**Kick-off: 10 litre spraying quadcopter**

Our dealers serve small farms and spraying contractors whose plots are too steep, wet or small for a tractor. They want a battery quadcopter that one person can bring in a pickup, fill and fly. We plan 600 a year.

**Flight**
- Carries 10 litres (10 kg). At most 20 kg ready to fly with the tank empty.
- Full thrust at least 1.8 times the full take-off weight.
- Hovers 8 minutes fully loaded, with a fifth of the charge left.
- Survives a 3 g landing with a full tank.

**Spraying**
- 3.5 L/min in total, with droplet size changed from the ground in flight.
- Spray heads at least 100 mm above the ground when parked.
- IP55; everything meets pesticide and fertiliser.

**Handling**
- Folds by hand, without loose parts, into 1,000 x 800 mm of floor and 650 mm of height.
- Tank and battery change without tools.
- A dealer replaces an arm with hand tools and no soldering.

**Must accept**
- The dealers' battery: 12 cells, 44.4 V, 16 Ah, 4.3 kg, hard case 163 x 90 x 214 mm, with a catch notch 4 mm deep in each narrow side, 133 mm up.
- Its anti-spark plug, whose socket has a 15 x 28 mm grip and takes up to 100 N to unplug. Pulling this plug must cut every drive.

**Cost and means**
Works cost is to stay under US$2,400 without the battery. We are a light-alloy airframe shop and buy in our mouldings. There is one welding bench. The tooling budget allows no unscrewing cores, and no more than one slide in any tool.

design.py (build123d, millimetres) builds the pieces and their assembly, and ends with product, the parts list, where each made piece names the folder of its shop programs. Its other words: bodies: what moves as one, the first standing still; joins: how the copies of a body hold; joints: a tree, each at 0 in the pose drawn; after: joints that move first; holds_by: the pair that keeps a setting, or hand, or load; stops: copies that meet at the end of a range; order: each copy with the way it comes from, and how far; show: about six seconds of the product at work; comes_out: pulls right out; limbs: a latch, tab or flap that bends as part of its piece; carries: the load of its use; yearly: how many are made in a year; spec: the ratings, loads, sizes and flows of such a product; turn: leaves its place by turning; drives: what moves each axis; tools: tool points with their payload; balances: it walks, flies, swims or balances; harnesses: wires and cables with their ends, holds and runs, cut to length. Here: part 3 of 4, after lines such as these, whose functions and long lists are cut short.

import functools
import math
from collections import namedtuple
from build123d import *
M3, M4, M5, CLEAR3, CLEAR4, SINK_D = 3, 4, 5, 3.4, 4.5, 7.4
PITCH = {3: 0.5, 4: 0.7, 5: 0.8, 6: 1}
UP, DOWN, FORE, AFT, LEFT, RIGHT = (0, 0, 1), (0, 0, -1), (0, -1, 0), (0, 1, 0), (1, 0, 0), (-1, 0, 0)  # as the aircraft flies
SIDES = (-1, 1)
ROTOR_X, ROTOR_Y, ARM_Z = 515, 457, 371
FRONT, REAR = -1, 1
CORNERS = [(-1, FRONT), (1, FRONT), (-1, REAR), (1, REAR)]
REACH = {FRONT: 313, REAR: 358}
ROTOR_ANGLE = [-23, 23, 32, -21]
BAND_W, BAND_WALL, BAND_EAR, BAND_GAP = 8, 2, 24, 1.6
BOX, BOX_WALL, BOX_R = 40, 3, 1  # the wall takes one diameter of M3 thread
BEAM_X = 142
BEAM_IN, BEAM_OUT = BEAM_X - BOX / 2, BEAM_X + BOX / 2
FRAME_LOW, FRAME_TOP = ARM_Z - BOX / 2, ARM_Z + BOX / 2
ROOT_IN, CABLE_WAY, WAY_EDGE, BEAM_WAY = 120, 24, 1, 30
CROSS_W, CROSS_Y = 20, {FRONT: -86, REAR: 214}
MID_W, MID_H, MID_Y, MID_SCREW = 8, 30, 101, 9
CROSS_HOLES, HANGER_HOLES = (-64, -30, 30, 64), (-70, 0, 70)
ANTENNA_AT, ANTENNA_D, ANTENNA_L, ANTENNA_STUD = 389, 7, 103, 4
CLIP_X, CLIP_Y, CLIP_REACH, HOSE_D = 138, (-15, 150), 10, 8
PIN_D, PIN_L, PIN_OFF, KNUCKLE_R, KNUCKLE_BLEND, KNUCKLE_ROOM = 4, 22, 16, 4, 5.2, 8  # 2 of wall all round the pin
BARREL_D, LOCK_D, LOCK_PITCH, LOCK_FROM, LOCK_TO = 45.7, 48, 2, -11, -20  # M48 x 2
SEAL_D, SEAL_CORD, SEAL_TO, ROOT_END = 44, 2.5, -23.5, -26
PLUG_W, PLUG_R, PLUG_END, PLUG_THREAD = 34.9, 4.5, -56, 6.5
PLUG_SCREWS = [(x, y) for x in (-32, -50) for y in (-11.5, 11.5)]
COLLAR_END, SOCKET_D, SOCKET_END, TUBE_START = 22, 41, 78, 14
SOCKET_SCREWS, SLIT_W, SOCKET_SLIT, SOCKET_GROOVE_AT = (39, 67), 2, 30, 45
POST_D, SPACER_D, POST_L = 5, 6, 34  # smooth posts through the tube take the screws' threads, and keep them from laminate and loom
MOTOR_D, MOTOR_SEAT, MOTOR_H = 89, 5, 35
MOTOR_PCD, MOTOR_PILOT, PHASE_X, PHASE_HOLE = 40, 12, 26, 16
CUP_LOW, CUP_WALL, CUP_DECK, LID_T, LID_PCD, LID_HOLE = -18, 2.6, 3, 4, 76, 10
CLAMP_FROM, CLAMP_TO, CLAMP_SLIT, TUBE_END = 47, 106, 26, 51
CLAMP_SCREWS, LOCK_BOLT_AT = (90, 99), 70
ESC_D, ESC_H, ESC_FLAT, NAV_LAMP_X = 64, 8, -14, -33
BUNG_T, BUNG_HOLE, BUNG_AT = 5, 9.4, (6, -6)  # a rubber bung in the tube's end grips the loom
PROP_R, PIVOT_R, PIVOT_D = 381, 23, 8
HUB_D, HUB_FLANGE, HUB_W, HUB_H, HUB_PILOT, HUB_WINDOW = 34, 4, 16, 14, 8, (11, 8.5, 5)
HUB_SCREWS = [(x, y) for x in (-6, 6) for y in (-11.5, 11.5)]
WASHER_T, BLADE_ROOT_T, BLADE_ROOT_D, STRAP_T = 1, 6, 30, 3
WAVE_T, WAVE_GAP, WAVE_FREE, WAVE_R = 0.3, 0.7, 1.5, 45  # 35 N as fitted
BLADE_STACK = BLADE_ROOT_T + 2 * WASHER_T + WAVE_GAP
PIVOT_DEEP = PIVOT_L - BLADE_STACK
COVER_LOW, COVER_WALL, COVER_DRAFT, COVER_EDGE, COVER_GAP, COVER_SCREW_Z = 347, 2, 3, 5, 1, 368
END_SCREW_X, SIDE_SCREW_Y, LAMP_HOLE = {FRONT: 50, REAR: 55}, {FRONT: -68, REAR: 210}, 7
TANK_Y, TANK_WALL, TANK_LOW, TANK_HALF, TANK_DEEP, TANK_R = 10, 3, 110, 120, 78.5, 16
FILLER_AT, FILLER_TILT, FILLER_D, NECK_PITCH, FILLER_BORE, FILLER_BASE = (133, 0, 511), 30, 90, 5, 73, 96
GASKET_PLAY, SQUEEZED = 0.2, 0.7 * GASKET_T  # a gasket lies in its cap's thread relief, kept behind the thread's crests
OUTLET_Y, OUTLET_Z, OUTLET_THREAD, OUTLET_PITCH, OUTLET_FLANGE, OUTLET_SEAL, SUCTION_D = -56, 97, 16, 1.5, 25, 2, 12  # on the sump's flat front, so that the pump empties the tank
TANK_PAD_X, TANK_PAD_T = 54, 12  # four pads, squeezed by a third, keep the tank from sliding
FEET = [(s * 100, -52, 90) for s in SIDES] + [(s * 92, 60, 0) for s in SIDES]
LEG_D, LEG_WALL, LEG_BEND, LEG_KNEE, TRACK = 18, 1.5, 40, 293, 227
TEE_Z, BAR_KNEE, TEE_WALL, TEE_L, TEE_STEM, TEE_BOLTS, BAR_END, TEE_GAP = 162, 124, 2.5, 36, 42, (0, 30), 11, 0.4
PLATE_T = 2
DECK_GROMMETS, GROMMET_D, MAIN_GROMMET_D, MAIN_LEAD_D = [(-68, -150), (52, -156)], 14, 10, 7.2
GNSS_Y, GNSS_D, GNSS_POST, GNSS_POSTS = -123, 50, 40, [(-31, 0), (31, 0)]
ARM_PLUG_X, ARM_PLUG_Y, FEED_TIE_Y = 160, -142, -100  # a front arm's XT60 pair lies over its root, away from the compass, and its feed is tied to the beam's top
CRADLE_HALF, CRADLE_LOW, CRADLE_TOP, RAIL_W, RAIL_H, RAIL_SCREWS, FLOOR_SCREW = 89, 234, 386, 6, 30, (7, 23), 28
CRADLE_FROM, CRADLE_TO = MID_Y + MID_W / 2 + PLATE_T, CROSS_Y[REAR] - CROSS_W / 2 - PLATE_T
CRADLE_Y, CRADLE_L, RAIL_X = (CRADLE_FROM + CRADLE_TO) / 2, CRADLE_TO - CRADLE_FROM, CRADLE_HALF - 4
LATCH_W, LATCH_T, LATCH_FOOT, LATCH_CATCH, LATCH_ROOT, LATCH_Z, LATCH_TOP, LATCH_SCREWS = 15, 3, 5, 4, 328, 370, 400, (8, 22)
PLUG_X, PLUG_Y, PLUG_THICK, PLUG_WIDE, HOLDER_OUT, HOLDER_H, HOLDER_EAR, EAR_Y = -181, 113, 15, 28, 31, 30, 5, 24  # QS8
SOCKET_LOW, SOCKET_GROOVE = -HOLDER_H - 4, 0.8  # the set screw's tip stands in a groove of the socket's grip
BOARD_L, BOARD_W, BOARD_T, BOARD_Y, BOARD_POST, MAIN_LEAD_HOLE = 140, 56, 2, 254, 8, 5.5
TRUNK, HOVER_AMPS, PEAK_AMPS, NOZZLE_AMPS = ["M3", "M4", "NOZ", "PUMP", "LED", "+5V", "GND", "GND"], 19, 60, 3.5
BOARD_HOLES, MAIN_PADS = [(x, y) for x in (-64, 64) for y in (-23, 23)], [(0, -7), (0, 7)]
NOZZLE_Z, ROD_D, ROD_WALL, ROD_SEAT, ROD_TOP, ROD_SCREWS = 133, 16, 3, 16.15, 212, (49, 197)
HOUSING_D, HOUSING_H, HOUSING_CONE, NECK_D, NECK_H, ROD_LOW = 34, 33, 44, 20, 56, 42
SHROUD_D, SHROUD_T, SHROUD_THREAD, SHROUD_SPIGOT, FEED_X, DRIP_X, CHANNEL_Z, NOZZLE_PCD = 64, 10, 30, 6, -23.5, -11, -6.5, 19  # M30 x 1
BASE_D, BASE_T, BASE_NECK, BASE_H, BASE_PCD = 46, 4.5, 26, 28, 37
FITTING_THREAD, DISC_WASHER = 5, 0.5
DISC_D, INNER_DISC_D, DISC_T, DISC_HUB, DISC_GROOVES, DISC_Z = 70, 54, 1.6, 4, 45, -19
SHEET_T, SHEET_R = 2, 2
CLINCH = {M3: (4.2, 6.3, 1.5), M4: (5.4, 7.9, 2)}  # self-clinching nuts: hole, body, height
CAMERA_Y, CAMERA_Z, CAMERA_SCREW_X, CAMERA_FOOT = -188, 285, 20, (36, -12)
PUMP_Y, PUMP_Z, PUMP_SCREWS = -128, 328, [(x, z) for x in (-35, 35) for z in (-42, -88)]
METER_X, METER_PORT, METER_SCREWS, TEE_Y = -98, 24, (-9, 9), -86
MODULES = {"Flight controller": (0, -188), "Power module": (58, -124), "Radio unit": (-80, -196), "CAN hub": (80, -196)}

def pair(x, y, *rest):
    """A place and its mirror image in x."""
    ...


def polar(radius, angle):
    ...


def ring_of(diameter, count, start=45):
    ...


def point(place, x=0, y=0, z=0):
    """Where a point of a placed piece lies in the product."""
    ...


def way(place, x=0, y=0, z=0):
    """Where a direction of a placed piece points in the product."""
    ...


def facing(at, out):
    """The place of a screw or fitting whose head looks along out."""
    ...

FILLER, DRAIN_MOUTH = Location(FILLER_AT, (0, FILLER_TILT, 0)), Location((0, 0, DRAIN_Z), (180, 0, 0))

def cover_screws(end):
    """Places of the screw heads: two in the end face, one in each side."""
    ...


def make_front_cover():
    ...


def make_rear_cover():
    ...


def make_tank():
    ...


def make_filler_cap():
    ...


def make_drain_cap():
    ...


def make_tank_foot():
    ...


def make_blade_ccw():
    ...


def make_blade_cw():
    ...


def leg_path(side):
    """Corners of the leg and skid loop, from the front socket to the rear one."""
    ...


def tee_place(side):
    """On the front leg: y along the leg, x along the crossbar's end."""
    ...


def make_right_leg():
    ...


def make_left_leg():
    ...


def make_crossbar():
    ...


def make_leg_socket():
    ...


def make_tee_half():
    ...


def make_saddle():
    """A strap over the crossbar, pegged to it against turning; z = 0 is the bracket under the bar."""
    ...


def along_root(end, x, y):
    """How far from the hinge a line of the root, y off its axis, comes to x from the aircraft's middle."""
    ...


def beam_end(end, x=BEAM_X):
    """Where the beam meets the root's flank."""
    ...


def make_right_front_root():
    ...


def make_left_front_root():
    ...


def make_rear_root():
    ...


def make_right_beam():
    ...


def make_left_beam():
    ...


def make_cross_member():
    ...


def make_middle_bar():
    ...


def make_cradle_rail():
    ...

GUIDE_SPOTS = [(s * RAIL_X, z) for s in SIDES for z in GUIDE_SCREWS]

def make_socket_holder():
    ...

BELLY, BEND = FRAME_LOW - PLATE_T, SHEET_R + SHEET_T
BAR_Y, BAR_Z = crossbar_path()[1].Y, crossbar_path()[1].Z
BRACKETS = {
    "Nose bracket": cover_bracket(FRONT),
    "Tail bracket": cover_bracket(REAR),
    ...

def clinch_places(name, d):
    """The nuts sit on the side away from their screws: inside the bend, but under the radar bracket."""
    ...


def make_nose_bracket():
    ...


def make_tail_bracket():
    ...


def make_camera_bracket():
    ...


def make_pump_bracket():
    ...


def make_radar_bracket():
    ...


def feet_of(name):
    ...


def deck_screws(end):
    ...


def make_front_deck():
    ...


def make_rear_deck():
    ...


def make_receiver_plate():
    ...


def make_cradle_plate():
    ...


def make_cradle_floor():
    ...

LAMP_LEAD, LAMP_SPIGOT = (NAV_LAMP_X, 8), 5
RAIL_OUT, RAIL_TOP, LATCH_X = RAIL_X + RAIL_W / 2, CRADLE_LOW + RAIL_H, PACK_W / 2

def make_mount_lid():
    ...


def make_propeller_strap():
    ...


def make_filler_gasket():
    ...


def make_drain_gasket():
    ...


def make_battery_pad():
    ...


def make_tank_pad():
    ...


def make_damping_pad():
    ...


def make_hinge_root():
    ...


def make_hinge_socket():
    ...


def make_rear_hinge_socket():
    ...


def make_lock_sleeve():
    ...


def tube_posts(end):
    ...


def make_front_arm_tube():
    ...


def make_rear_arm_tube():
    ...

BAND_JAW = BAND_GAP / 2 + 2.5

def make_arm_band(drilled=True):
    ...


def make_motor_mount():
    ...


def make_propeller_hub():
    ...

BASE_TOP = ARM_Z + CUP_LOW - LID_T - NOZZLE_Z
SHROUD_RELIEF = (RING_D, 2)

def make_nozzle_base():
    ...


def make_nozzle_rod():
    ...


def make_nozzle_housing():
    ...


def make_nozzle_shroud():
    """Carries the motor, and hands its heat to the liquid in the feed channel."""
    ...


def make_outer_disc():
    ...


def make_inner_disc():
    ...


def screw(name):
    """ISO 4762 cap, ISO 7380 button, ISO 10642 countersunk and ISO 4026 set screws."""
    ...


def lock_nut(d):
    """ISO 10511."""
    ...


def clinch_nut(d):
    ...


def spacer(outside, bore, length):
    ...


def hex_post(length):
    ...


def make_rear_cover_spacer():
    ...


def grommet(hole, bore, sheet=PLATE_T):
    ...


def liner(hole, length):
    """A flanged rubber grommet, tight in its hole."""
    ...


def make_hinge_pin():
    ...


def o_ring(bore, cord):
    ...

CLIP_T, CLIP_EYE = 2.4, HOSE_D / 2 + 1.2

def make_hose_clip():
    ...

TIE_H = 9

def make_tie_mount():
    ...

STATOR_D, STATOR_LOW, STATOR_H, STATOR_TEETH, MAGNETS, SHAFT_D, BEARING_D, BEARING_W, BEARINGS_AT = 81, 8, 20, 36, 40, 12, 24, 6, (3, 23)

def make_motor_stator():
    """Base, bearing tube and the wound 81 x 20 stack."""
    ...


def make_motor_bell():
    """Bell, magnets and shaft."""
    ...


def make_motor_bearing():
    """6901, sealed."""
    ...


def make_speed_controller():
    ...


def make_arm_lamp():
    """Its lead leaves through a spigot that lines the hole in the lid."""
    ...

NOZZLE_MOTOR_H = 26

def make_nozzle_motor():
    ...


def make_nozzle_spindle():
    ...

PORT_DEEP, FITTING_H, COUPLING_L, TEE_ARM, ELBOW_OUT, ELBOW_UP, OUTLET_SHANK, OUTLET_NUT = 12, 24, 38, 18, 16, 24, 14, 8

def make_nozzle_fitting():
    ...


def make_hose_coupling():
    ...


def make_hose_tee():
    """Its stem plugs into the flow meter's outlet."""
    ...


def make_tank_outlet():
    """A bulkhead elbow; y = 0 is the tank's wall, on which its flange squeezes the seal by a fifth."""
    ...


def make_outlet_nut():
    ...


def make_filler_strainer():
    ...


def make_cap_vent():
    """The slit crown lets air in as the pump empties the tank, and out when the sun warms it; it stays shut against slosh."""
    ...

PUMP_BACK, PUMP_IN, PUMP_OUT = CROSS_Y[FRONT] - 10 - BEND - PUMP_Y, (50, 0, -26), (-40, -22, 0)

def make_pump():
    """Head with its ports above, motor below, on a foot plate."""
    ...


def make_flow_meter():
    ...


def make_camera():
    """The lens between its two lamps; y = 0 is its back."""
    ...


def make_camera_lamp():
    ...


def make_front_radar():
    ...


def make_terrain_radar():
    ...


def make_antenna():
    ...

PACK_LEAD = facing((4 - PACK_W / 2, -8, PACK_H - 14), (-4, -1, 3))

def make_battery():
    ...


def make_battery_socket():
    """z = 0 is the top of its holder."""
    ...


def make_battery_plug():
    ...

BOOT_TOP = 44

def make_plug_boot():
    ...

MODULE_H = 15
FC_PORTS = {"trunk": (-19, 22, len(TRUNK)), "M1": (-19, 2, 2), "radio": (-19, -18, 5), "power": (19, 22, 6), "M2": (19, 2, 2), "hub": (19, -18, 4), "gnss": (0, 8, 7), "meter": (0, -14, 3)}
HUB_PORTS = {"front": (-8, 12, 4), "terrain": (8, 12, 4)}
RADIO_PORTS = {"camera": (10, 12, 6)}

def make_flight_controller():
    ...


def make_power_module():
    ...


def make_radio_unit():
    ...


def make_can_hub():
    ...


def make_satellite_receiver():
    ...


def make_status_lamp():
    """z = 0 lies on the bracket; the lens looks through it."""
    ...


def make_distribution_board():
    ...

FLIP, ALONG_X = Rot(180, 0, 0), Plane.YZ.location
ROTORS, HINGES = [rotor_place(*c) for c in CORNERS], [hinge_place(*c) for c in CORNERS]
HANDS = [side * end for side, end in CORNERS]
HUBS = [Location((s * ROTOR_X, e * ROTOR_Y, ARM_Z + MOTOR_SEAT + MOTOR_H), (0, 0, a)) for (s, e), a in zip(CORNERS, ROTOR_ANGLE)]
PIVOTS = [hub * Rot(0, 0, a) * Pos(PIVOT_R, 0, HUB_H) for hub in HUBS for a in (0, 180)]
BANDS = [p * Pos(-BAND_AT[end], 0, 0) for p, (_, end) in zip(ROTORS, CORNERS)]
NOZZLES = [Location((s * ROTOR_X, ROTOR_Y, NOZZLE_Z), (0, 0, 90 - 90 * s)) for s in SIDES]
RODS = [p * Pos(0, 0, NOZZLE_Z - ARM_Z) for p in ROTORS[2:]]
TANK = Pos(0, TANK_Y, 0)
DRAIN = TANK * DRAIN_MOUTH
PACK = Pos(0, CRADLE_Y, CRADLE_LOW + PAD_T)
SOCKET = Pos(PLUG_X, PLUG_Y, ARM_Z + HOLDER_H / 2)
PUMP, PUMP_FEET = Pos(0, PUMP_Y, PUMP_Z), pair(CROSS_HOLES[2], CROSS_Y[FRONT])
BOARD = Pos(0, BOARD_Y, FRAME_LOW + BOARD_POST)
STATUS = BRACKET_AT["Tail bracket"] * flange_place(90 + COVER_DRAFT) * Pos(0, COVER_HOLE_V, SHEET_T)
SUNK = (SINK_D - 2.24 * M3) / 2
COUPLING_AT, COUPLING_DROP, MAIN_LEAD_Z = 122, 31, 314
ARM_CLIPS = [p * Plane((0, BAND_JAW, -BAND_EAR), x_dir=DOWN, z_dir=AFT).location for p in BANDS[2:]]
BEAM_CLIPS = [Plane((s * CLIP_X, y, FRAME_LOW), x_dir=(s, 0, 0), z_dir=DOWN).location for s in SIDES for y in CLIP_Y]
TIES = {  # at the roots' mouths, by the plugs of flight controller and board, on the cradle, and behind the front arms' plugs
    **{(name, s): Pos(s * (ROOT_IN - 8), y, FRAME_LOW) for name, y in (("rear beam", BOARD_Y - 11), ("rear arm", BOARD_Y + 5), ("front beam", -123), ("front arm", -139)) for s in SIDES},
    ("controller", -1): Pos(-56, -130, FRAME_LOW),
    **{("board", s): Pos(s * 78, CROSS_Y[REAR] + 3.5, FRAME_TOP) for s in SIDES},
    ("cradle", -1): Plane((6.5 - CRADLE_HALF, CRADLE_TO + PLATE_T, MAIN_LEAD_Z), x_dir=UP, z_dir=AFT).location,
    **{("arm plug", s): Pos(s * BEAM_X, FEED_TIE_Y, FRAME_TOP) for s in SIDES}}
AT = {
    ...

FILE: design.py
    "Holder screw": [facing((-BEAM_OUT - HOLDER_EAR, PLUG_Y + e * EAR_Y, ARM_Z + s * MID_SCREW), RIGHT) for s, e in CORNERS],
    "Socket holder": [Location((-BEAM_OUT, PLUG_Y, ARM_Z), (0, 0, 90))],
    "Socket set screw": [facing((PLUG_X - PLUG_THICK / 2 + SOCKET_GROOVE - 5, PLUG_Y, ARM_Z), RIGHT)],
    "Battery socket": [SOCKET], "Battery plug": [SOCKET], "Plug boot": [SOCKET],
    "Cradle plate": [Location((0, y, 0), (90, 0, 0)) for y in (CRADLE_FROM, CRADLE_TO + PLATE_T)],
    "Hanger screw": [facing((x, y, ARM_Z), out) for y, out in ((CRADLE_FROM, AFT), (CRADLE_TO, FORE)) for x in HANGER_HOLES],
    "Cradle rail": [Pos(s * RAIL_X, CRADLE_Y, CRADLE_LOW) for s in SIDES],
    "Rail screw": [facing((s * RAIL_X, CRADLE_Y + e * (CRADLE_L / 2 + PLATE_T), CRADLE_LOW + z), (0, e, 0)) for s, e in CORNERS for z in RAIL_SCREWS],
    "Cradle floor": [Pos(0, CRADLE_Y, CRADLE_LOW - PLATE_T)],
    "Battery guide": [Location((0, y, 0), (90, turn, 0)) for y, turn in ((CRADLE_FROM, 180), (CRADLE_TO, 0))],
    "Guide screw": [facing((x, CRADLE_Y + e * (CRADLE_L / 2 + PLATE_T), z), (0, e, 0)) for e in (FRONT, REAR) for x, z in GUIDE_SPOTS],
    "Battery latch": [Location((0, CRADLE_Y + LATCH_W / 2, 0), (90, 0, 0))], "Latch screw": [facing((RAIL_OUT + LATCH_FOOT, CRADLE_Y, CRADLE_LOW + z), LEFT) for z in LATCH_SCREWS],
    "Floor screw": [facing((s * RAIL_X, CRADLE_Y + e * FLOOR_SCREW, CRADLE_LOW - PLATE_T), DOWN) for s, e in CORNERS],
    "Battery pad": [Pos(0, CRADLE_Y, CRADLE_LOW)], "Battery": [PACK],
    "Front deck": [Pos(0, 0, BELLY)], "Rear deck": [Pos(0, 0, BELLY)],
    "Deck screw": [facing((*p, BELLY), DOWN) for end in (FRONT, REAR) for p in deck_screws(end) if p not in PUMP_FEET],
    "Pump bracket screw": [facing((*p, BELLY - SHEET_T), DOWN) for p in PUMP_FEET],
    "Clinch nut": [p for name in BRACKETS for p in clinch_places(name, M3)], "Pump nut": clinch_places("Pump bracket", M4),
    "Bracket screw": [*(facing((*p, BELLY), DOWN) for name in ("Tail bracket", "Nose bracket") for p in feet_of(name)), *(Pos(*p, FRAME_LOW) for p in feet_of("Camera bracket"))],
    "Deck grommet": [Pos(*p, BELLY) for p in DECK_GROMMETS], "Main grommet": [Pos(x, BOARD_Y + y, BELLY) for x, y in MAIN_PADS],
    "Deck seal": [Pos(0, 0, BELLY - PLATE_T)], "Cover seal": [Pos(0, 0, FRAME_TOP)],
    "Damping pad": [Pos(*MODULES["Flight controller"], FRAME_LOW)],
    "Receiver post": [Pos(x, GNSS_Y + y, FRAME_LOW) for x, y in GNSS_POSTS],
    "Receiver plate": [Pos(0, GNSS_Y, FRAME_LOW + GNSS_POST)], "Satellite receiver": [Pos(0, GNSS_Y, FRAME_LOW + GNSS_POST + PLATE_T)],
    "Receiver screw": [facing((x, GNSS_Y + y, z), out) for z, out in ((BELLY, DOWN), (FRAME_LOW + GNSS_POST + PLATE_T, UP)) for x, y in GNSS_POSTS],
    "Camera": [Pos(0, CAMERA_Y, CAMERA_Z)], "Camera lamp": [Pos(x, CAMERA_Y - 30, CAMERA_Z - 2) for x in (-34, 34)],
    "Camera screw": [facing(p, AFT) for p in pair(CAMERA_SCREW_X, CAMERA_Y + SHEET_T, CAMERA_Z)],
    "Pump": [PUMP], "Pump screw": [PUMP * facing((x, PUMP_BACK - 3, z), FORE) for x, z in PUMP_SCREWS],
    "Flow meter": [Pos(METER_X, PUMP_Y, PUMP_Z)], "Hose tee": [Pos(METER_X, TEE_Y, PUMP_Z)],
    "Plumbing screw": [Pos(METER_X, PUMP_Y + y, FRAME_LOW) for y in METER_SCREWS],
    "Hose clip": [*BEAM_CLIPS, *ARM_CLIPS], "Clip screw": [p * Pos(0, 0, CLIP_T) for p in BEAM_CLIPS],
    "Hose coupling": [p * Pos(-COUPLING_AT, 0, -COUPLING_DROP) for p in ROTORS[2:]],
    "Distribution board": [BOARD], "Board post": [BOARD * Pos(*p, -BOARD_POST) for p in BOARD_HOLES],
    "Board screw": [BOARD * facing((*p, z), out) for z, out in ((-BOARD_POST - PLATE_T, DOWN), (BOARD_T, UP)) for p in BOARD_HOLES],
    "Tie mount": list(TIES.values()),
    "Status lamp": [STATUS],
    "Antenna": [p * Pos(-ANTENNA_AT, 0, -BOX / 2) for p in ROTORS[:2]],
    "Cover screw": [p for end in (FRONT, REAR) for p in cover_screws(end)[:2]],
    "Front side screw": cover_screws(FRONT)[2:], "Rear side screw": cover_screws(REAR)[2:],
    "Front cover spacer": [facing((s * BEAM_OUT, SIDE_SCREW_Y[FRONT], COVER_SCREW_Z), (s, 0, 0)) for s in SIDES],
    "Rear cover spacer": [facing((s * BEAM_OUT, SIDE_SCREW_Y[REAR], COVER_SCREW_Z), (s, 0, 0)) for s in SIDES],
    "Tank pad": [Location((s * TANK_PAD_X, CROSS_Y[FRONT] + CROSS_W / 2 if e == FRONT else MID_Y - MID_W / 2, ARM_Z), (90 * e, 0, 0)) for s, e in CORNERS],
    "Tank": [TANK], "Tank foot": [TANK * Location((x, y, TANK_LOW), (0, 0, a)) for x, y, a in FEET],
    "Tank outlet": [TANK * Pos(0, OUTLET_Y, OUTLET_Z)], "Filler strainer": [TANK * FILLER], "Filler gasket": [TANK * FILLER],
    "Filler cap": [TANK * FILLER * Pos(0, 0, SQUEEZED)], "Cap vent": [TANK * FILLER * Pos(0, 0, SQUEEZED)],

    "Outlet seal": [TANK * facing((0, OUTLET_Y, OUTLET_Z), FORE)], "Outlet nut": [TANK * Location((0, OUTLET_Y + TANK_WALL, OUTLET_Z), (-90, 0, 0))],
    "Drain gasket": [DRAIN], "Drain cap": [DRAIN * Pos(0, 0, SQUEEZED)],
    "Hinge root": HINGES, "Hinge socket": HINGES[:2], "Rear hinge socket": HINGES[2:], "Hinge pin": [p * Pos(0, PIN_OFF, -PIN_L / 2) for p in HINGES],
    "Root screw": [p * Rot(a, 0, 0) * Pos(x, y, BOX / 2) for p in HINGES for a in (0, 180) for x, y in PLUG_SCREWS],
    "Sleeve seal": [p * ALONG_X * Pos(0, 0, (LOCK_TO + SEAL_TO) / 2) for p in HINGES], "Lock sleeve": [p * ALONG_X for p in HINGES],
    "Socket screw": [p * facing((x, s * (SOCKET_D / 2 - SUNK), 0), (0, s, 0)) for p in HINGES for x in SOCKET_SCREWS for s in SIDES],
    "Tube post": [p * facing((x, -POST_L / 2, 0), AFT) for p, (_, end) in zip(ROTORS, CORNERS) for x in tube_posts(end)],
    "Bolt spacer": [p * Pos(-LOCK_BOLT_AT, 0, -POST_L / 2) for p in ROTORS],
    "Loom bung": [p * Plane((-TUBE_END - BUNG_T / 2, 0, 0), x_dir=(0, hand, 0), z_dir=(hand, 0, 0)).offset(-BUNG_T / 2).location for p, hand in zip(ROTORS, HANDS)],
    "Beam grommet": [p * facing((along_root(end, BEAM_X, BOX / 2), BOX / 2 - BOX_WALL, 0), AFT) for p, (_, end) in zip(HINGES, CORNERS)],
    "Front arm tube": ROTORS[:2], "Rear arm tube": ROTORS[2:], "Arm band": BANDS,
    "Band screw": [p * facing((0, BAND_JAW + CLIP_T * (end == REAR), -BAND_EAR), AFT) for p, (_, end) in zip(BANDS, CORNERS)],
    "Band nut": [p * facing((0, -BAND_JAW, -BAND_EAR), FORE) for p in BANDS],
    "Motor mount": ROTORS, "Mount screw": [p * facing((-x, s * (SOCKET_D / 2 - SUNK), 0), (0, s, 0)) for p in ROTORS for x in CLAMP_SCREWS for s in SIDES],
    "Lock bolt": [p * Pos(-LOCK_BOLT_AT, 0, SOCKET_D / 2) for p in ROTORS], "Lock nut": [p * FLIP * Pos(-LOCK_BOLT_AT, 0, SOCKET_D / 2) for p in ROTORS],
    "Motor stator": [p * Pos(0, 0, MOTOR_SEAT) for p in ROTORS], "Motor bell": [p * Pos(0, 0, -MOTOR_H) for p in HUBS],
    "Motor bearing": [p * Pos(0, 0, MOTOR_SEAT + z) for p in ROTORS for z in BEARINGS_AT],
    "Motor screw": [p * facing((*spot, MOTOR_SEAT - CUP_DECK), DOWN) for p in ROTORS for spot in ring_of(MOTOR_PCD, 4)],
    "Phase grommet": [p * Pos(PHASE_X, 0, MOTOR_SEAT - CUP_DECK) for p in ROTORS],
    "Speed controller": [p * Pos(0, 0, CUP_LOW) for p in ROTORS], "Mount lid": [p * Pos(0, 0, CUP_LOW - LID_T) for p in ROTORS],
    "Lid screw": [p * facing((*spot, CUP_LOW - LID_T + SUNK), DOWN) for p in ROTORS for spot in ring_of(LID_PCD, 4)],
    "Lid plug": [p * Pos(0, 0, CUP_LOW - LID_T) for p in ROTORS[:2]], "Lid grommet": [p * Pos(0, 0, CUP_LOW - LID_T) for p in ROTORS[2:]],
    "Arm lamp": [p * Pos(NAV_LAMP_X, 0, CUP_LOW - LID_T) for p in ROTORS],
    "Propeller hub": HUBS, "Hub screw": [p * Pos(*spot, HUB_FLANGE) for p in HUBS for spot in HUB_SCREWS],
    "Blade washer": [p * Pos(0, 0, z) for p in PIVOTS for z in (0, WASHER_T + BLADE_ROOT_T)],
    "Blade CCW": [p * Pos(0, 0, WASHER_T + BLADE_ROOT_T / 2) for k, p in enumerate(PIVOTS) if HANDS[k // 2] > 0],
    "Blade CW": [p * Pos(0, 0, WASHER_T + BLADE_ROOT_T / 2) for k, p in enumerate(PIVOTS) if HANDS[k // 2] < 0],
    "Propeller strap": [p * Pos(0, 0, HUB_H + BLADE_STACK) for p in HUBS], "Blade bolt": [p * Pos(0, 0, BLADE_STACK + STRAP_T) for p in PIVOTS],
    "Pivot sleeve": [p * Pos(0, 0, -PIVOT_DEEP) for p in PIVOTS], "Blade bush": [p * Pos(0, 0, WASHER_T + BLADE_ROOT_T / 2) for p in PIVOTS],
    "Wave washer": [p * Pos(0, 0, BLADE_STACK - WAVE_GAP) for p in PIVOTS],
    "Nozzle base": [p * Pos(0, 0, BASE_TOP) for p in RODS], "Nozzle rod": RODS, "Nozzle housing": RODS,
    "Base screw": [p * facing((*spot, BASE_TOP - BASE_T), DOWN) for p in RODS for spot in ring_of(BASE_PCD, 4)],
    "Upper rod screw": [p * facing((s * BASE_NECK / 2, 0, ROD_SCREWS[1]), (s, 0, 0)) for p in RODS for s in SIDES],
    "Lower rod screw": [p * facing((s * NECK_D / 2, 0, ROD_SCREWS[0]), (s, 0, 0)) for p in RODS for s in SIDES],
    "Nozzle shroud": NOZZLES, "Nozzle motor": [p * Pos(0, 0, SHROUD_SPIGOT) for p in NOZZLES], "Nozzle spindle": [p * Pos(0, 0, SHROUD_SPIGOT) for p in NOZZLES],
    "Spindle seal": [p * Pos(0, 0, -SHROUD_T) for p in NOZZLES], "Shroud seal": [p * Pos(0, 0, SHROUD_RELIEF[1] / 2) for p in NOZZLES], "Lead seal": [p * Pos(0, 0, HOUSING_H + 1) for p in NOZZLES],
    "Shroud screw": [p * facing((0, s * NOZZLE_PCD / 2, SUNK - SHROUD_T), DOWN) for p in NOZZLES for s in SIDES],
    "Channel plug": [p * facing((-SHROUD_D / 2, 0, CHANNEL_Z), RIGHT) for p in NOZZLES], "Nozzle fitting": [p * Pos(FEED_X, 0, 0) for p in NOZZLES],
    "Inner disc": [p * Pos(0, 0, DISC_Z + DISC_HUB) for p in NOZZLES], "Outer disc": [p * Pos(0, 0, DISC_Z) for p in NOZZLES],
    "Disc washer": [p * Pos(0, 0, DISC_Z) * FLIP for p in NOZZLES], "Disc screw": [p * Pos(0, 0, DISC_Z - DISC_WASHER) * FLIP for p in NOZZLES]}


def copies(*names):
    return [f"{name}-{k + 1}" for name in names for k in range(len(AT[name]))]


def share(k, count, *names):
    """The copies that belong to the k-th of count like groups."""
    return [copy for name in names for copy in copies(name)[k * len(AT[name]) // count:(k + 1) * len(AT[name]) // count]]


def place_of(copy):
    name, _, number = copy.rpartition("-")
    return AT[name][int(number) - 1]


def blades_of(k):
    return share(k // 2, 2, "Blade CCW" if HANDS[k] > 0 else "Blade CW")


def thread(male, d, start, end, pitch=None):
    return {"male": male, "d": d, "pitch": pitch or PITCH[d], "from": list(start), "to": list(end)}


def tapped(spots, along, depth, d=M3):
    return [thread(False, d, p, Vector(p) + Vector(along) * depth) for p in spots]


def made(material, finish, *names, **more):
    return {name: {"folder": name.lower().replace(" ", "_"), "material": material, "finish": finish, **more} for name in names}


def unit(what, grams, finish="black plastic", **more):
    return {"bought": what, "grams": grams, "finish": finish, **more}


SCREWS = {  # each that has no nylon-insert nut is set with medium threadlocker, which also seals the channel plugs
    "ISO7380 M3x5": ["Board screw", "Lower rod screw"],
    "ISO7380 M3x6": ["Bracket screw", "Clip screw", "Deck screw", "Disc screw"], "ISO4762 M3x6": ["Cover screw"],
    "ISO7380 M3x8": ["Pump bracket screw", "Hanger screw", "Rail screw", "Floor screw", "Receiver screw", "Camera screw", "Plumbing screw", "Radar screw", "Rear side screw"],
    "ISO7380 M3x12": ["Front side screw"], "ISO7380 M3x14": ["Band screw"], "ISO7380 M3x30": ["Tee bolt"],
    "ISO4762 M3x8": ["Base screw", "Holder screw", "Hub screw", "Saddle screw", "Upper rod screw"],
    "ISO4762 M3x10": ["Latch screw"], "ISO10642 M3x10": ["Lid screw"], "ISO10642 M3x20": ["Shroud screw"], "ISO10642 M3x12": ["Socket screw", "Mount screw"],
    "ISO4762 M4x8": ["Root screw"], "ISO7380 M4x8": ["Motor screw", "Pump screw"], "ISO7380 M4x30": ["Leg bolt"],
    "ISO4762 M4x12": ["Bar screw"], "ISO4762 M4x50": ["Lock bolt"], "ISO4026 M4x5": ["Socket set screw"], "ISO4026 M3x4": ["Channel plug"]}
ROOTS, TUBES = copies("Right front root", "Left front root", "Rear root"), copies("Front arm tube", "Rear arm tube")
LID_SEALS, SOCKETS = copies("Lid plug", "Lid grommet"), copies("Hinge socket", "Rear hinge socket")
CLINCHED_IN = dict(zip(copies("Clinch nut", "Pump nut"), (name for d in CLINCH for name in BRACKETS for _ in clinch_places(name, d))))
NAMES = ["right front", "left front", "right rear", "left rear"]
LOCK_TURN, UNLOCKED, BLADE_SWING, BLADE_STOWED = 7 * 360, 60, 142, 87


def stowed(k, spun=0):
    """Rotor and blades as they lie for transport, pointing back along the arm."""
    x, y, _ = way(ROTORS[k], 1)
    turn = (math.degrees(math.atan2(y, x)) + 90 - ROTOR_ANGLE[k] + 180) % 360 - 180
    return {f"{NAMES[k]} rotor": HANDS[k] * spun + round(turn), f"{NAMES[k]} blade 1": BLADE_STOWED, f"{NAMES[k]} blade 2": -BLADE_STOWED}


# ---------------------------------------------------------------- order of assembly

def put(names, along=UP, travel=60):
    """Steps for copies that each come along one of their own axes; those that come the same way share a step."""
    steps = {}
    for copy in names:
        steps.setdefault(tuple(round(v, 6) + 0 for v in way(place_of(copy), *along)), []).append(copy)
    return [{"put": together, "from": list(direction), "travel": travel} for direction, together in steps.items()]


def each(*names, along=UP, travel=60):
    return [step for name in names for step in put(copies(name), along, travel)]


def group(name, first, steps, direction, travel, **more):
    return [{"group": name, "steps": [{"put": [first]}, *steps]}, {"put": ["@" + name], "from": list(direction), "travel": travel, **more}]


def nuts_of(name):
    return put(nut for nut, sheet in CLINCHED_IN.items() if sheet == name)


def with_nuts(name, direction):
    return group(name.lower(), f"{name}-1", nuts_of(name), direction, 60)


def arm_steps(k):
    """An arm is built, wired and run on the bench, and then plugged into its root."""
    def mine(*names, along=UP, travel=60):
        return [step for name in names for step in put(share(k, 4, name), along, travel)]
    name, inward = NAMES[k], way(ROTORS[k], -1)
    lid = [*put([LID_SEALS[k]]), *mine("Speed controller"), *mine("Arm lamp", along=DOWN), *(nozzle_steps(k - 2) if k > 1 else [])]
    hinge = [{"put": [f"Sleeve seal-{k + 1}"], "in_place": "opened"}, *put([SOCKETS[k]], LEFT), *mine("Hinge pin"), *mine("Lock sleeve", travel=120)]
    arm = [*mine("Phase grommet", along=DOWN), *put(share(k, 4, "Motor stator", "Motor bearing", "Motor bell")), *mine("Motor screw"),
           *group(f"{name} lid", f"Mount lid-{k + 1}", lid, DOWN, 40), *mine("Lid screw"),
           *group(f"{name} tube", TUBES[k], [*mine("Loom bung", along=(0, 0, HANDS[k])), *mine("Tube post", "Bolt spacer")], inward, 70), *mine("Lock bolt", "Lock nut", "Mount screw"),
           *mine("Arm band", along=RIGHT, travel=200), *(put([f"Hose clip-{k + 3}"]) if k > 1 else []), *mine("Band screw", "Band nut"),
           *group(f"{name} hinge", f"Hinge root-{k + 1}", hinge, inward, 80), *mine("Socket screw")]
    return [*group(f"{name} arm", f"Motor mount-{k + 1}", arm, way(ROTORS[k], 1), 60), *mine("Root screw", travel=20)]


def nozzle_steps(k):
    def mine(*names, along=UP):
        return [step for name in names for step in put(share(k, 2, name), along)]
    head = [{"put": [f"Shroud seal-{k + 1}"], "in_place": "opened"}, *mine("Spindle seal", along=DOWN), *put(share(k, 2, "Nozzle motor", "Nozzle spindle")),
            *mine("Shroud screw", "Channel plug", "Nozzle housing", "Lead seal", "Nozzle fitting"), *mine("Inner disc", "Outer disc", along=DOWN),
            *mine("Disc washer", "Disc screw", "Nozzle rod", "Lower rod screw")]
    return [*mine("Nozzle base", along=DOWN), *mine("Base screw"), *group(f"{NAMES[k + 2]} nozzle", f"Nozzle shroud-{k + 1}", head, DOWN, 40), *mine("Upper rod screw")]


def propeller_steps(k):
    def mine(*names):
        return [step for name in names for step in put(share(k, 4, name))]
    washers, bushes = share(k, 4, "Blade washer"), share(k, 4, "Blade bush")
    blades = [step for j, (copy, bush) in enumerate(zip(blades_of(k), bushes)) for step in group(f"{NAMES[k]} moulding {j + 1}", bush, put([copy]), UP, 60)]
    return [*mine("Propeller hub", "Hub screw", "Pivot sleeve"), *put(washers[::2]), *blades, *put(washers[1::2]), *mine("Wave washer", "Propeller strap", "Blade bolt")]


def assembly_order():
    hangers, feet, posts, pillars, tees = copies("Hanger screw"), copies("Bracket screw"), copies("Board screw"), copies("Receiver screw"), copies("Tee half")
    mounts = copies("Tie mount")
    front = [*with_nuts("Nose bracket", UP), *each("Deck grommet"), *with_nuts("Camera bracket", DOWN), *put(feet[2:]),
             *put(copies("Camera", "Camera lamp"), FORE), *each("Camera screw", travel=15),
             *each("Receiver post"), *put(pillars[:2]), *each("Receiver plate"), *put(pillars[2:]), *each("Flow meter", along=DOWN), *each("Plumbing screw"), *each("Hose tee", along=AFT),
             *each("Damping pad", *MODULES, "Satellite receiver"), *put(mounts[4:9])]
    rear = [*with_nuts("Tail bracket", UP), *each("Main grommet"), *each("Deck seal", along=DOWN), *put(feet[:2]),
            *put(mounts[:4]), *each("Status lamp", "Board post"), *put(posts[:4]), *each("Distribution board"), *put(posts[4:])]
    tank = [*each("Tank foot", along=DOWN), *each("Outlet seal"), *each("Tank outlet", along=FORE),
            {"put": ["Outlet nut-1"], "path": [[0, -OUTLET_Y - TANK_WALL - OUTLET_NUT / 2, 0], [0, 0, -70]]}, *each("Filler strainer"),
            *group("lined drain cap", "Drain cap-1", each("Drain gasket", along=DOWN), DOWN, 25, lead=NECK_PITCH, at=point(DRAIN)),
            *group("lined filler cap", "Filler cap-1", [*each("Filler gasket", along=DOWN), *each("Cap vent")], way(FILLER, z=1), 25, lead=NECK_PITCH, at=point(TANK * FILLER))]
    return [
        {"put": ["Right beam-1"]}, *each("Cross member", "Left beam", along=LEFT), *put(ROOTS, FORE), *each("Leg socket", along=DOWN),
        *({"put": [grommet_], "path": [way(p, y=-6), way(p, -70)]} for grommet_, p in zip(copies("Beam grommet"), HINGES)),
        *put(["Cradle plate-2"]), *put(hangers[3:]), *group("bulkhead", "Middle bar-1", [*put(["Cradle plate-1"], DOWN), *put(hangers[:3])], UP, 170),
        *each("Bar screw", "Tank pad"), *each("Socket holder", along=AFT), *each("Holder screw", "Battery socket", "Socket set screw"),
        *each("Battery guide", travel=30), *each("Guide screw"), *each("Cradle rail", along=DOWN), *each("Rail screw"), *each("Battery latch", along=LEFT, travel=15), *each("Latch screw"),
        *each("Cradle floor", along=DOWN), *each("Floor screw"), *each("Battery pad", travel=170),
        *group("front deck", "Front deck-1", front, DOWN, 80), *group("rear deck", "Rear deck-1", rear, DOWN, 80), *put(mounts[9:], travel=20),
        *each("Deck screw", travel=125), *group("pump", "Pump bracket-1", [*each("Pump nut"), *each("Pump", along=FORE), *each("Pump screw")], DOWN, 130),
        *each("Pump bracket screw", travel=125), *each("Antenna", along=DOWN),
        *put(copies("Hose clip")[:4]), *each("Clip screw"), *each("Right leg", "Left leg", along=DOWN), *each("Leg bolt"), *each("Leg nut", travel=10),
        *put(tees[::3]), {"put": ["Crossbar-1"], "from": way(place_of(tees[1]), z=1), "travel": 60}, *put(tees[1:3]), *each("Tee bolt", "Tee nut"),
        *group("radars", "Radar bracket-1", [*nuts_of("Radar bracket"), *each("Front radar", along=FORE), *each("Terrain radar", along=DOWN), *each("Radar screw")], DOWN, 70), *each("Saddle", "Saddle screw"),
        *(step for k in range(4) for step in arm_steps(k)), *each("Hose coupling", along=DOWN), *each("Cover seal", "Rear cover spacer"),
        *each("Front cover", "Rear cover", travel=80), {"put": copies("Front cover spacer"), "from": list(DOWN), "travel": 30}, *each("Cover screw", "Front side screw", "Rear side screw", travel=25),
        *(step for k in range(4) for step in propeller_steps(k)),
        *group("tank", "Tank-1", tank, UP, 440), *each("Battery", travel=260), *put(copies("Battery plug", "Plug boot"))]


# VBAT   44.4 V, 85 A in hover with a full tank, half that when empty, 249 A for seconds: pack (its own fuse and switch), QS8 plug, AWG6, distribution board.
#        Pulling the plug cuts every drive.
#        J2 to J5, XT60 and AWG12, 19 A each (60 A for seconds): speed controllers, which feed the motors' phases and the arm lamps.
#        A front arm parts from the feed in its beam at an XT60 pair that lies flat over its root, under the front cover; a rear arm unplugs at the board.
#        For the compass, VBAT and GND of each front feed and arm are twisted one turn in 40 mm, under the braid too and right up to that pair; cut them 7% longer for it.
#        J8 and J9, fused 5 A, 3.5 A each at full flow: nozzle motors, each with an MR30 pair in its motor mount. J10, fused 5 A, 1.4 A: pump. Each has its driver built in.
#        J11, fused 3 A, 0.7 A: power module.
# +5V    power module, 0.8 A: flight controller, and through it satellite receiver, flow meter and status lamp.
# +12V   power module, 1.2 A: through the flight controller to the radio with its camera, and to the CAN hub with both radars.
# Signals: the front throttles plug into the flight controller. The trunk takes the rear ones, nozzle and pump speed and the lamp's data to the board's J12.
#        No throttle lead reaches another motor's socket.

FREE_LENGTHS = {  # of each harness's runs
    "battery lead": [134], "main lead": [199, 125, 130], "module feed": [40, 466, 80], "pump lead": [205, 500, 55], "trunk": [75, 62, 480, 60], "status lamp": [28],
    "controller supply": [70], "radio link": [65], "bus link": [65], "receiver link": [50], "meter lead": [165], "camera lead": [195], "radars": [86, 92, 88, 83, 148, 37, 50],
    "right front aerial": [180], "left front aerial": [355], "suction hose": [222], "meter hose": [102], "right rear hose": [97, 166, 300, 73], "left rear hose": [287, 166, 305, 73],
    **{f"{name} {part}": runs for name in NAMES for part, runs in (("phases", [105]), ("lamp", [23]))},
    **{f"{name} {part}": runs for name in NAMES[:2] for part, runs in (("arm", [41, 495, 122, 120]), ("feed", [39, 86, 420, 29]))},
    **{f"{name} {part}": runs for name in NAMES[2:] for part, runs in (("arm", [41, 432, 29, 85, 28, 95]), ("nozzle lead", [190, 24]), ("nozzle hose", [222]))}}
ONE_RAIL = "any socket: one rail"
WIRED = "Saddle screw-4"  # the frame's looms are drawn in after this piece, while the roots are still open at both ends


def lead(on, at, out, by="lead", **more):
    """An end on a copy, from that copy's own coordinates."""
    return {"on": on, "by": by, "at": point(place_of(on), *at), "out": way(place_of(on), *out), **more}


def port(on, x, y, pins, **more):
    return lead(on, (x, y, MODULE_H), UP, f"JST GH {pins}", row=list(AFT), **more)


def on_board(ref, **more):
    return {"board": "Distribution board-1", "ref": f"J{ref}", **more}


def tie(on, at, along):
    return {"tie": on, "at": point(place_of(on), *at), "along": way(place_of(on), *along)}


def mount_tie(name, side, over, aside=0, **more):
    """A tie on one of the stand-off mounts."""
    return {**tie(f"Tie mount-{list(TIES).index((name, side)) + 1}", (0, aside, TIE_H + over), AFT if name == "cradle" else LEFT), **more}


def inline(by, at, out, mates, **more):
    """One half of a plug pair."""
    return {"by": by, "at": list(at), "out": list(out), "mates": mates, **more}


def strands(nets, first, second, size, amps=0.1):
    """Wires pin for pin."""
    colours = iter(["white", "yellow", "green", "blue", "orange", "violet", "grey"])
    return [[net, f"{first}.{k + 1}", f"{second}.{k + 1}", f"{size} " + ("black" if net == "GND" else "red" if net[0] in "+V" else next(colours)), amps if net[0] in "+VG" else 0.01]
            for k, net in enumerate(nets)]


def harness(name, after, ends, runs, holds={}, **conductors):
    """Runs are (cover, end or hold, points, end or hold)."""
    lengths = FREE_LENGTHS.get(name, [0] * len(runs))
    laid = [{"via": [first, length, *(p if isinstance(p, str) else list(p) for p in rest)], **({"cover": cover} if cover else {})} for length, (cover, first, *rest) in zip(lengths, runs)]
    return {"name": name, "after": after, "ends": ends, "holds": holds, "runs": laid, **conductors}


def through_beam(side, out, up):
    """From the front root's side hole along the beam, and out through the rear root."""
    x, z = BEAM_X + out, ARM_Z + up
    return [(side * (BEAM_X - 1), beam_end(FRONT), z), *((side * x, y, z) for y in (-60, 60, 185)), (side * (BEAM_X - 3), beam_end(REAR) - 2, z)]


def arm_harnesses(k):
    (side, end), rotor, name, bung = CORNERS[k], ROTORS[k], NAMES[k], f"Loom bung-{k + 1}"
    plugged = {"after": share(k, 4, "Root screw")[-1]}
    threaded = {"fitted_in_place": True, **plugged}

    def down_the_tube(y):
        """Under the smooth posts across the tube, and through the hinge."""
        inside = [(SOCKET_END, -9), (SOCKET_SCREWS[0], -8), (0, 0), (PLUG_END, 0)]
        return [point(rotor, -LOCK_BOLT_AT, y, -6), point(rotor, -CLAMP_TO, y / 2, -9), *(point(rotor, x - REACH[end], y / 2, z) for x, z in inside)]

    def supply(first, second):
        return [["VBAT", f"{first}.2", f"{second}.2", "AWG12 silicone red", HOVER_AMPS], ["GND", f"{first}.1", f"{second}.1", "AWG12 silicone black", HOVER_AMPS]]
    ends, lane = {"esc": lead(f"Speed controller-{k + 1}", (ESC_FLAT, 0, 5), RIGHT)}, 8 * HANDS[k]
    holds = {"bung": {"by": bung, "at": point(place_of(bung), *BUNG_AT, BUNG_T / 2), "along": way(rotor, -1), "after": bung},
             "tie": mount_tie("front arm" if end == FRONT else "rear arm", side, 5, **plugged)}
    runs = [("", "esc", "bung"), ("twisted braid" if end == FRONT else "braid", "bung", *down_the_tube(lane), "tie")]
    wires = [*supply("esc", "power"), [f"M{k + 1}", "esc.3", "throttle.1", "AWG26 silicone white"], ["GND", "esc.4", "throttle.2", "AWG26 silicone black"]]
    if end == FRONT:
        corner = mount_tie("arm plug", side, 5)
        pair_at, flat = (side * ARM_PLUG_X, ARM_PLUG_Y, corner["at"][2]), {"row": [side, 0, 0]}
        ends |= {"power": inline("XT60", pair_at, FORE, f"{name} feed.arm", **flat, **threaded), "throttle": port("Flight controller-1", *FC_PORTS[f"M{k + 1}"], **threaded)}
        runs += [("twisted", "tie", (side * 92, -146, 382), (side * 110, -162, 400), (side * 144, -173, 404), "power"), ("twisted", "tie", (side * 50, -166, 384), "throttle")]
        laid = [harness(f"{name} feed", WIRED, {"arm": inline("XT60", pair_at, AFT, f"{name} arm.power", **flat, **plugged), "board": on_board(2 + k, keyed=ONE_RAIL)},
                        [("twisted", "arm", "corner"), ("twisted", "corner", (side * 106, -105, 401), (side * 92, -118, 382), "front"),
                         ("twisted braid", "front", *through_beam(side, 2, -5), "rear"), ("", "rear", "board")],
                        {"corner": corner, **{at: mount_tie(f"{at} beam", side, 5) for at in ("front", "rear")}}, wires=supply("arm", "board"))]
    else:
        nets, pair_at, in_cup = [f"VNOZ{k - 1}", "GND", "NOZ"], point(rotor, -19, lane / 2, -3), {"body": f"{name} arm", "after": f"Upper rod screw-{2 * k - 2}"}
        ends |= {"power": on_board(2 + k, keyed=ONE_RAIL, **threaded), "throttle": on_board(4 + k, **threaded), "spray": on_board(6 + k, **threaded),
                 "nozzle": inline("MR30", pair_at, way(rotor, -1), f"{name} nozzle lead.plug", **in_cup)}
        runs += [("", "tie", "power"), ("twisted", "tie", (side * 70, BOARD_Y + 8, ARM_Z + 14), "throttle"), ("", "nozzle", "bung"), ("", "tie", (side * 68, BOARD_Y + 19, ARM_Z + 22), "spray")]
        wires += strands(nets, "nozzle", "spray", "AWG22 silicone", NOZZLE_AMPS)
        laid = [harness(f"{name} nozzle lead", f"Lead seal-{k - 1}",
                        {"nozzle": lead(f"Nozzle motor-{k - 1}", (0, 0, NOZZLE_MOTOR_H), UP), "plug": inline("MR30", pair_at, way(rotor, 1), f"{name} arm.nozzle", fitted_in_place=True, **in_cup)},
                        [("sleeve", "nozzle", "lid"), ("", "lid", "plug")], {"lid": {"by": LID_SEALS[k], "at": point(rotor, z=CUP_LOW - LID_T / 2), "along": list(UP), "after": in_cup["after"]}},
                        wires=strands(nets, "nozzle", "plug", "AWG22 silicone", NOZZLE_AMPS))]
    return [harness(f"{name} arm", f"Speed controller-{k + 1}", ends, runs, holds, wires=wires), *laid]


def power_unit_harnesses(k):
    esc = f"Speed controller-{k + 1}"
    phases = {"motor": lead(f"Motor stator-{k + 1}", (PHASE_X, 0, 0), DOWN), "esc": lead(esc, (-4, -13, ESC_H + 2), RIGHT, "solder", row=way(ROTORS[k], y=1))}
    lamp = {"lamp": lead(f"Arm lamp-{k + 1}", (0, LAMP_LEAD[1], LID_T + 1), UP), "esc": lead(esc, (ESC_FLAT, 14, 6), RIGHT, "solder")}
    return [harness(f"{NAMES[k]} phases", f"Motor screw-{4 * k + 4}", phases, [("", "motor", *(point(ROTORS[k], *p, -4) for p in ((10, 8), (-16, 14), (-28, 0))), "esc")], wires=[[net, f"motor.{j + 1}", f"esc.{j + 1}", "AWG14 silicone black", 25] for j, net in enumerate("UVW")]),
            harness(f"{NAMES[k]} lamp", f"Arm lamp-{k + 1}", lamp, [("", "lamp", "esc")], wires=strands(["+5V", "GND"], "lamp", "esc", "AWG28", 0.2))]


def supply_harnesses():
    def along_beam(side, lane):
        return {"front": mount_tie("front beam", side, 2, 7 * lane), "rear": mount_tie("board", side, 2.5, 2 * lane)}
    amps = 4 * HOVER_AMPS + 2 * NOZZLE_AMPS + 2
    pack = {"pack": lead("Battery-1", point(PACK_LEAD, z=20), way(PACK_LEAD, z=1)), "plug": lead("Plug boot-1", (0, 0, BOOT_TOP), UP, "mould")}
    main = {"socket": lead("Battery socket-1", (0, 0, SOCKET_LOW), DOWN, "solder", row=list(AFT), pitch=12), "plus": on_board(1, out=list(DOWN)), "minus": on_board(14, out=list(DOWN))}
    feed = {"module": lead("Power module-1", (17, 0, 12), LEFT), "board": on_board(11)}
    pump = {"pump": lead("Pump-1", (*polar(22, -45), -80), (1, -1, 1)), "board": on_board(10, fitted_in_place=True)}
    trunk = {"fc": port("Flight controller-1", *FC_PORTS["trunk"]), "board": on_board(12, fitted_in_place=True)}
    status = {"lamp": lead("Status lamp-1", (0, 6, 5), AFT), "board": on_board(13)}
    return [
        harness("battery lead", "Plug boot-1", pack, [("shrink", "pack", (-148, 126, 470), "plug")], wires=strands(["VBAT", "GND"], "pack", "plug", "AWG6 silicone", amps)),
        harness("main lead", WIRED, main, [("shrink", "socket", (-160, 142, 310), (-122, 200, MAIN_LEAD_Z), "tie"), *(("", "tie", (-22, BOARD_Y - 10 + y, MAIN_LEAD_Z), (x, BOARD_Y + y, BELLY), pole) for pole, (x, y) in zip(("plus", "minus"), MAIN_PADS))],
                {"tie": mount_tie("cradle", -1, 8)}, wires=[["VBAT", "socket.1", "plus.1", "AWG6 silicone red", amps], ["GND", "socket.2", "minus.1", "AWG6 silicone black", amps]]),
        harness("module feed", WIRED, feed, [("sleeve", "module", "front"), ("sleeve", "front", *through_beam(1, -10, 6), (ROOT_IN, 240, 382), "rear"), ("sleeve", "rear", "board")],
                along_beam(1, 1), wires=strands(["GND", "VAUX"], "module", "board", "AWG22 silicone", 0.7)),
        harness("pump lead", WIRED, pump, [("sleeve", "pump", (42, -158, 300), (*DECK_GROMMETS[1], BELLY), (74, -150, 376), "front"), ("sleeve", "front", *through_beam(1, -2, 8), (ROOT_IN, 245, 384), "rear"), ("sleeve", "rear", "board")],
                along_beam(1, -1), wires=strands(["VPUMP", "GND", "PUMP"], "pump", "board", "AWG22 silicone", 1.4)),
        harness("trunk", WIRED, trunk, [("braid", "fc", "deck"), ("braid", "deck", "front"), ("braid", "front", *through_beam(-1, -8, 7), (-ROOT_IN, 242, 382), "rear"), ("braid", "rear", "board")],
                {"deck": mount_tie("controller", -1, 2), **along_beam(-1, 1)}, wires=strands(TRUNK, "fc", "board", "AWG28")),
        harness("status lamp", WIRED, status, [("", "lamp", "board")], wires=strands(["+5V", "LED", "GND"], "lamp", "board", "AWG28"))]


def signal_harnesses():
    def link(name, first, second, nets, *points, amps=0.1, cover="twisted"):
        return harness(name, WIRED, {"unit": first, "plug": second}, [(cover, "unit", *points, "plug")], wires=strands(nets, "unit", "plug", "AWG26", amps))
    fc = {name: port("Flight controller-1", *at) for name, at in FC_PORTS.items()}
    ((u, v), (x, y)), can = DECK_GROMMETS, ["+12V", "CANH", "CANL", "GND"]
    top, knee, toe = leg_path(1)[:3]
    radars = {"front": lead("Front radar-1", (33, -3, 0), LEFT), "terrain": lead("Terrain radar-1", (46, -10, -7), LEFT),
              **{name + " plug": port("CAN hub-1", *at, keyed="either socket: one bus") for name, at in HUB_PORTS.items()}}
    ties = {"bar": tie("Crossbar-1", (BAR_KNEE - 16, BAR_Y, BAR_Z + LEG_D / 2 + 2.5), LEFT), **{name: tie("Left leg-1", knee + (toe - knee) * part - Vector(LEG_D / 2 + 3, 0, 0), knee - toe) for name, part in (("shin", 0.34), ("knee", 0.08))}}
    aerials = [harness(f"{NAMES[k]} aerial", WIRED, {"whip": lead(f"Antenna-{k + 1}", (0, 0, 4), UP), "radio": lead("Radio unit-1", (-14 + 12 * k, 20, MODULE_H), UP, "U.FL", exit=list(AFT))},
                       [("", "whip", point(ROTORS[k], -ANTENNA_AT - 40, -10 * side, -8), (side * ROOT_IN, -140, 364), *[(60, -146, 372), (0, -140, 364)] * k, "radio")],
                       cables=[{"kind": "coax", "d": 1.13, "from": "whip", "to": "radio"}]) for k, side in enumerate(SIDES)]
    return [
        link("controller supply", lead("Power module-1", (-17, -8, 9), RIGHT), fc["power"], ["+5V", "+12V", "+12V", "SENSE", "GND", "GND"], (28, -150, 388), amps=0.8),
        link("radio link", lead("Radio unit-1", (22, -10, 9), LEFT), fc["radio"], ["+12V", "SBUS", "TX", "RX", "GND"], (-32, -206, 386), amps=0.9),
        link("bus link", lead("CAN hub-1", (-20, -10, 9), RIGHT), fc["hub"], can, (32, -206, 386), amps=0.3),
        link("receiver link", lead("Satellite receiver-1", (0, -GNSS_D / 2, 4), FORE), fc["gnss"], ["+5V", "TX", "RX", "SCL", "SDA", "PPS", "GND"]),
        link("meter lead", lead("Flow meter-1", (14, 0, -4), LEFT), fc["meter"], ["+5V", "FLOW", "GND"], (u + 2, v + 1, BELLY), (-36, -180, 394)),
        link("camera lead", lead("Camera-1", (0, 0, 0), AFT), port("Radio unit-1", *RADIO_PORTS["camera"], fitted_in_place=True), ["+12V", "TD+", "TD-", "RD+", "RD-", "GND"],
             (-24, -164, 290), (u + 6, v - 2, 316), (u - 1, v - 1, BELLY), (u, -168, 386), amps=0.6, cover="sleeve"),
        harness("radars", WIRED, radars, [("sleeve", "front", "bar"), ("sleeve", "terrain", (72, BAR_Y - 24, BAR_Z - 4), (86, BAR_Y - 10, BAR_Z + 15), "bar"), ("sleeve", "bar", point(tee_place(1), 30, -16), "shin"), ("sleeve", "shin", "knee"), ("sleeve", "knee", (92, -150, 312), (x, y - 2, BELLY), "fork"),
                                          ("twisted", "fork", "front plug"), ("twisted", "fork", "terrain plug")], {**ties, "fork": {"at": [x, y - 3, ARM_Z], "along": list(UP)}},
                wires=[wire for name in HUB_PORTS for wire in strands(can, name, name + " plug", "AWG26", 0.2)]), *aerials]


def hoses():
    def hose(name, after, first, second, runs, holds={}, size=(HOSE_D, 5)):
        ends = {"in": lead(*first, "fitting"), "out": lead(*second, "fitting")}
        return harness(name, after, ends, [("", *run) for run in runs], holds, cables=[{"kind": "clear PU hose {}x{}".format(*size), "d": size[0], "from": "in", "to": "out"}])
    laid = [hose("suction hose", "@tank", ("Tank outlet-1", (0, -ELBOW_OUT, ELBOW_UP), UP), ("Pump-1", PUMP_IN, DOWN), [("in", (14, -80, 198), (42, -118, 232), "out")], size=(SUCTION_D, 8)),
            hose("meter hose", WIRED, ("Pump-1", PUMP_OUT, FORE), ("Flow meter-1", (0, -METER_PORT, 0), FORE), [("in", (-74, -198, PUMP_Z), "out")])]
    for k, side in enumerate(SIDES):
        coupling = f"Hose coupling-{k + 1}"
        clips = {name: {"by": clip, "at": point(place_of(clip), CLIP_REACH, 0, CLIP_EYE), "along": way(place_of(clip), y=1)}
                 for name, clip in zip(("front", "rear", "arm"), (f"Hose clip-{n}" for n in (2 * k + 1, 2 * k + 2, k + 5)))}
        runs = [("in", *[(0, TEE_Y, PUMP_Z), (110, TEE_Y, PUMP_Z + 6)] * k, "front"), ("front", "rear"), ("rear", (side * 200, 262, 330), "arm"), ("arm", "out")]
        laid += [hose(f"{NAMES[k + 2]} hose", coupling, ("Hose tee-1", (side * TEE_ARM, 0, 0), (side, 0, 0)), (coupling, (-COUPLING_L / 2, 0, 0), RIGHT), runs, clips),
                 hose(f"{NAMES[k + 2]} nozzle hose", coupling, (coupling, (COUPLING_L / 2, 0, 0), LEFT), (f"Nozzle fitting-{k + 1}", (0, 0, FITTING_H), UP), [("in", point(ROTORS[k + 2], -44, 0, -90), "out")])]
    return laid


def harnesses():
    return [*(one for k in range(4) for one in arm_harnesses(k) + power_unit_harnesses(k)), *supply_harnesses(), *signal_harnesses(), *hoses()]


if __name__ == "__main__":
    shape = {name: screw(size) for size, names in SCREWS.items() for name in names}
    right_beam = make_right_beam()
    cross_member = make_cross_member()
    left_beam = make_left_beam()
    right_front_root = make_right_front_root()
    left_front_root = make_left_front_root()
    rear_root = make_rear_root()
    leg_socket = make_leg_socket()
    cradle_plate = make_cradle_plate()
    middle_bar = make_middle_bar()
    tank_pad = make_tank_pad()
    socket_holder = make_socket_holder()
    battery_socket = make_battery_socket()
    cradle_rail = make_cradle_rail()
    cradle_floor = make_cradle_floor()

    battery_pad = make_battery_pad()
    front_deck = make_front_deck()
    nose_bracket = make_nose_bracket()
    clinch_nut_piece = clinch_nut(M3)
    deck_grommet = grommet(GROMMET_D, GROMMET_D - 4)
    camera_bracket = make_camera_bracket()
    camera = make_camera()
    camera_lamp = make_camera_lamp()
    receiver_post = hex_post(GNSS_POST)
    receiver_plate = make_receiver_plate()
    flow_meter = make_flow_meter()
    hose_tee = make_hose_tee()
    damping_pad = make_damping_pad()
    flight_controller = make_flight_controller()
    power_module = make_power_module()
    radio_unit = make_radio_unit()
    can_hub = make_can_hub()
    satellite_receiver = make_satellite_receiver()
    rear_deck = make_rear_deck()
    tail_bracket = make_tail_bracket()
    main_grommet = grommet(MAIN_GROMMET_D, MAIN_LEAD_D)
    tie_mount = make_tie_mount()
    status_lamp = make_status_lamp()
    board_post = hex_post(BOARD_POST)
    distribution_board = make_distribution_board()
    pump_bracket = make_pump_bracket()
    pump_nut = clinch_nut(M4)
    pump = make_pump()
    antenna = make_antenna()
    hose_clip = make_hose_clip()
    right_leg = make_right_leg()
    left_leg = make_left_leg()
    leg_nut = lock_nut(M4)
    tee_half = make_tee_half()
    crossbar = make_crossbar()
    tee_nut = lock_nut(M3)
    radar_bracket = make_radar_bracket()
    front_radar = make_front_radar()
    terrain_radar = make_terrain_radar()
    saddle = make_saddle()
    hinge_root = make_hinge_root()
    sleeve_seal = o_ring(SEAL_D, SEAL_CORD)
    hinge_socket = make_hinge_socket()
    hinge_pin = make_hinge_pin()
    front_arm_tube = make_front_arm_tube()
    lock_sleeve = make_lock_sleeve()
    arm_band = make_arm_band()
    band_nut = lock_nut(M3)
    motor_mount = make_motor_mount()
    phase_grommet = liner(PHASE_HOLE, CUP_DECK - 0.2)
    motor_stator = make_motor_stator()
    motor_bearing = make_motor_bearing()
    motor_bell = make_motor_bell()
    mount_lid = make_mount_lid()
    lid_plug = grommet(LID_HOLE, 0, LID_T)
    speed_controller = make_speed_controller()
    arm_lamp = make_arm_lamp()
    lock_nut_piece = lock_nut(M4)
    rear_arm_tube = make_rear_arm_tube()
    lid_grommet = grommet(LID_HOLE, 4, LID_T)
    nozzle_base = make_nozzle_base()
    nozzle_shroud = make_nozzle_shroud()
    nozzle_motor = make_nozzle_motor()
    nozzle_spindle = make_nozzle_spindle()
    nozzle_housing = make_nozzle_housing()
    nozzle_fitting = make_nozzle_fitting()
    inner_disc = make_inner_disc()
    outer_disc = make_outer_disc()
    disc_washer = spacer(7, 3.2, DISC_WASHER)
    nozzle_rod = make_nozzle_rod()
    hose_coupling = make_hose_coupling()
    front_cover = make_front_cover()
    rear_cover = make_rear_cover()
    front_cover_spacer = spacer(6, 3.2, 6)
    rear_cover_spacer = make_rear_cover_spacer()
    propeller_hub = make_propeller_hub()
    blade_washer = spacer(HUB_W, PIVOT_D + 0.1, WASHER_T)
    blade_ccw = make_blade_ccw()
    propeller_strap = make_propeller_strap()
    blade_bolt = screw("ISO4762 M5x25")
    blade_cw = make_blade_cw()
    tank = make_tank()
    tank_foot = make_tank_foot()
    tank_outlet = make_tank_outlet()
    filler_strainer = make_filler_strainer()
    drain_cap = make_drain_cap()
    drain_gasket = make_drain_gasket()
    filler_cap = make_filler_cap()
    filler_gasket = make_filler_gasket()
    cap_vent = make_cap_vent()
    battery = make_battery()
    battery_plug = make_battery_plug()
    plug_boot = make_plug_boot()
    outlet_seal = spacer(OUTLET_FLANGE, OUTLET_THREAD, OUTLET_SEAL)
    outlet_nut = make_outlet_nut()
    rear_hinge_socket = make_rear_hinge_socket()
    tube_post = spacer(POST_D, M3, POST_L)
    bolt_spacer = spacer(SPACER_D, 4.2, POST_L)
    beam_grommet = liner(BEAM_WAY, BOX_WALL + 1.5)
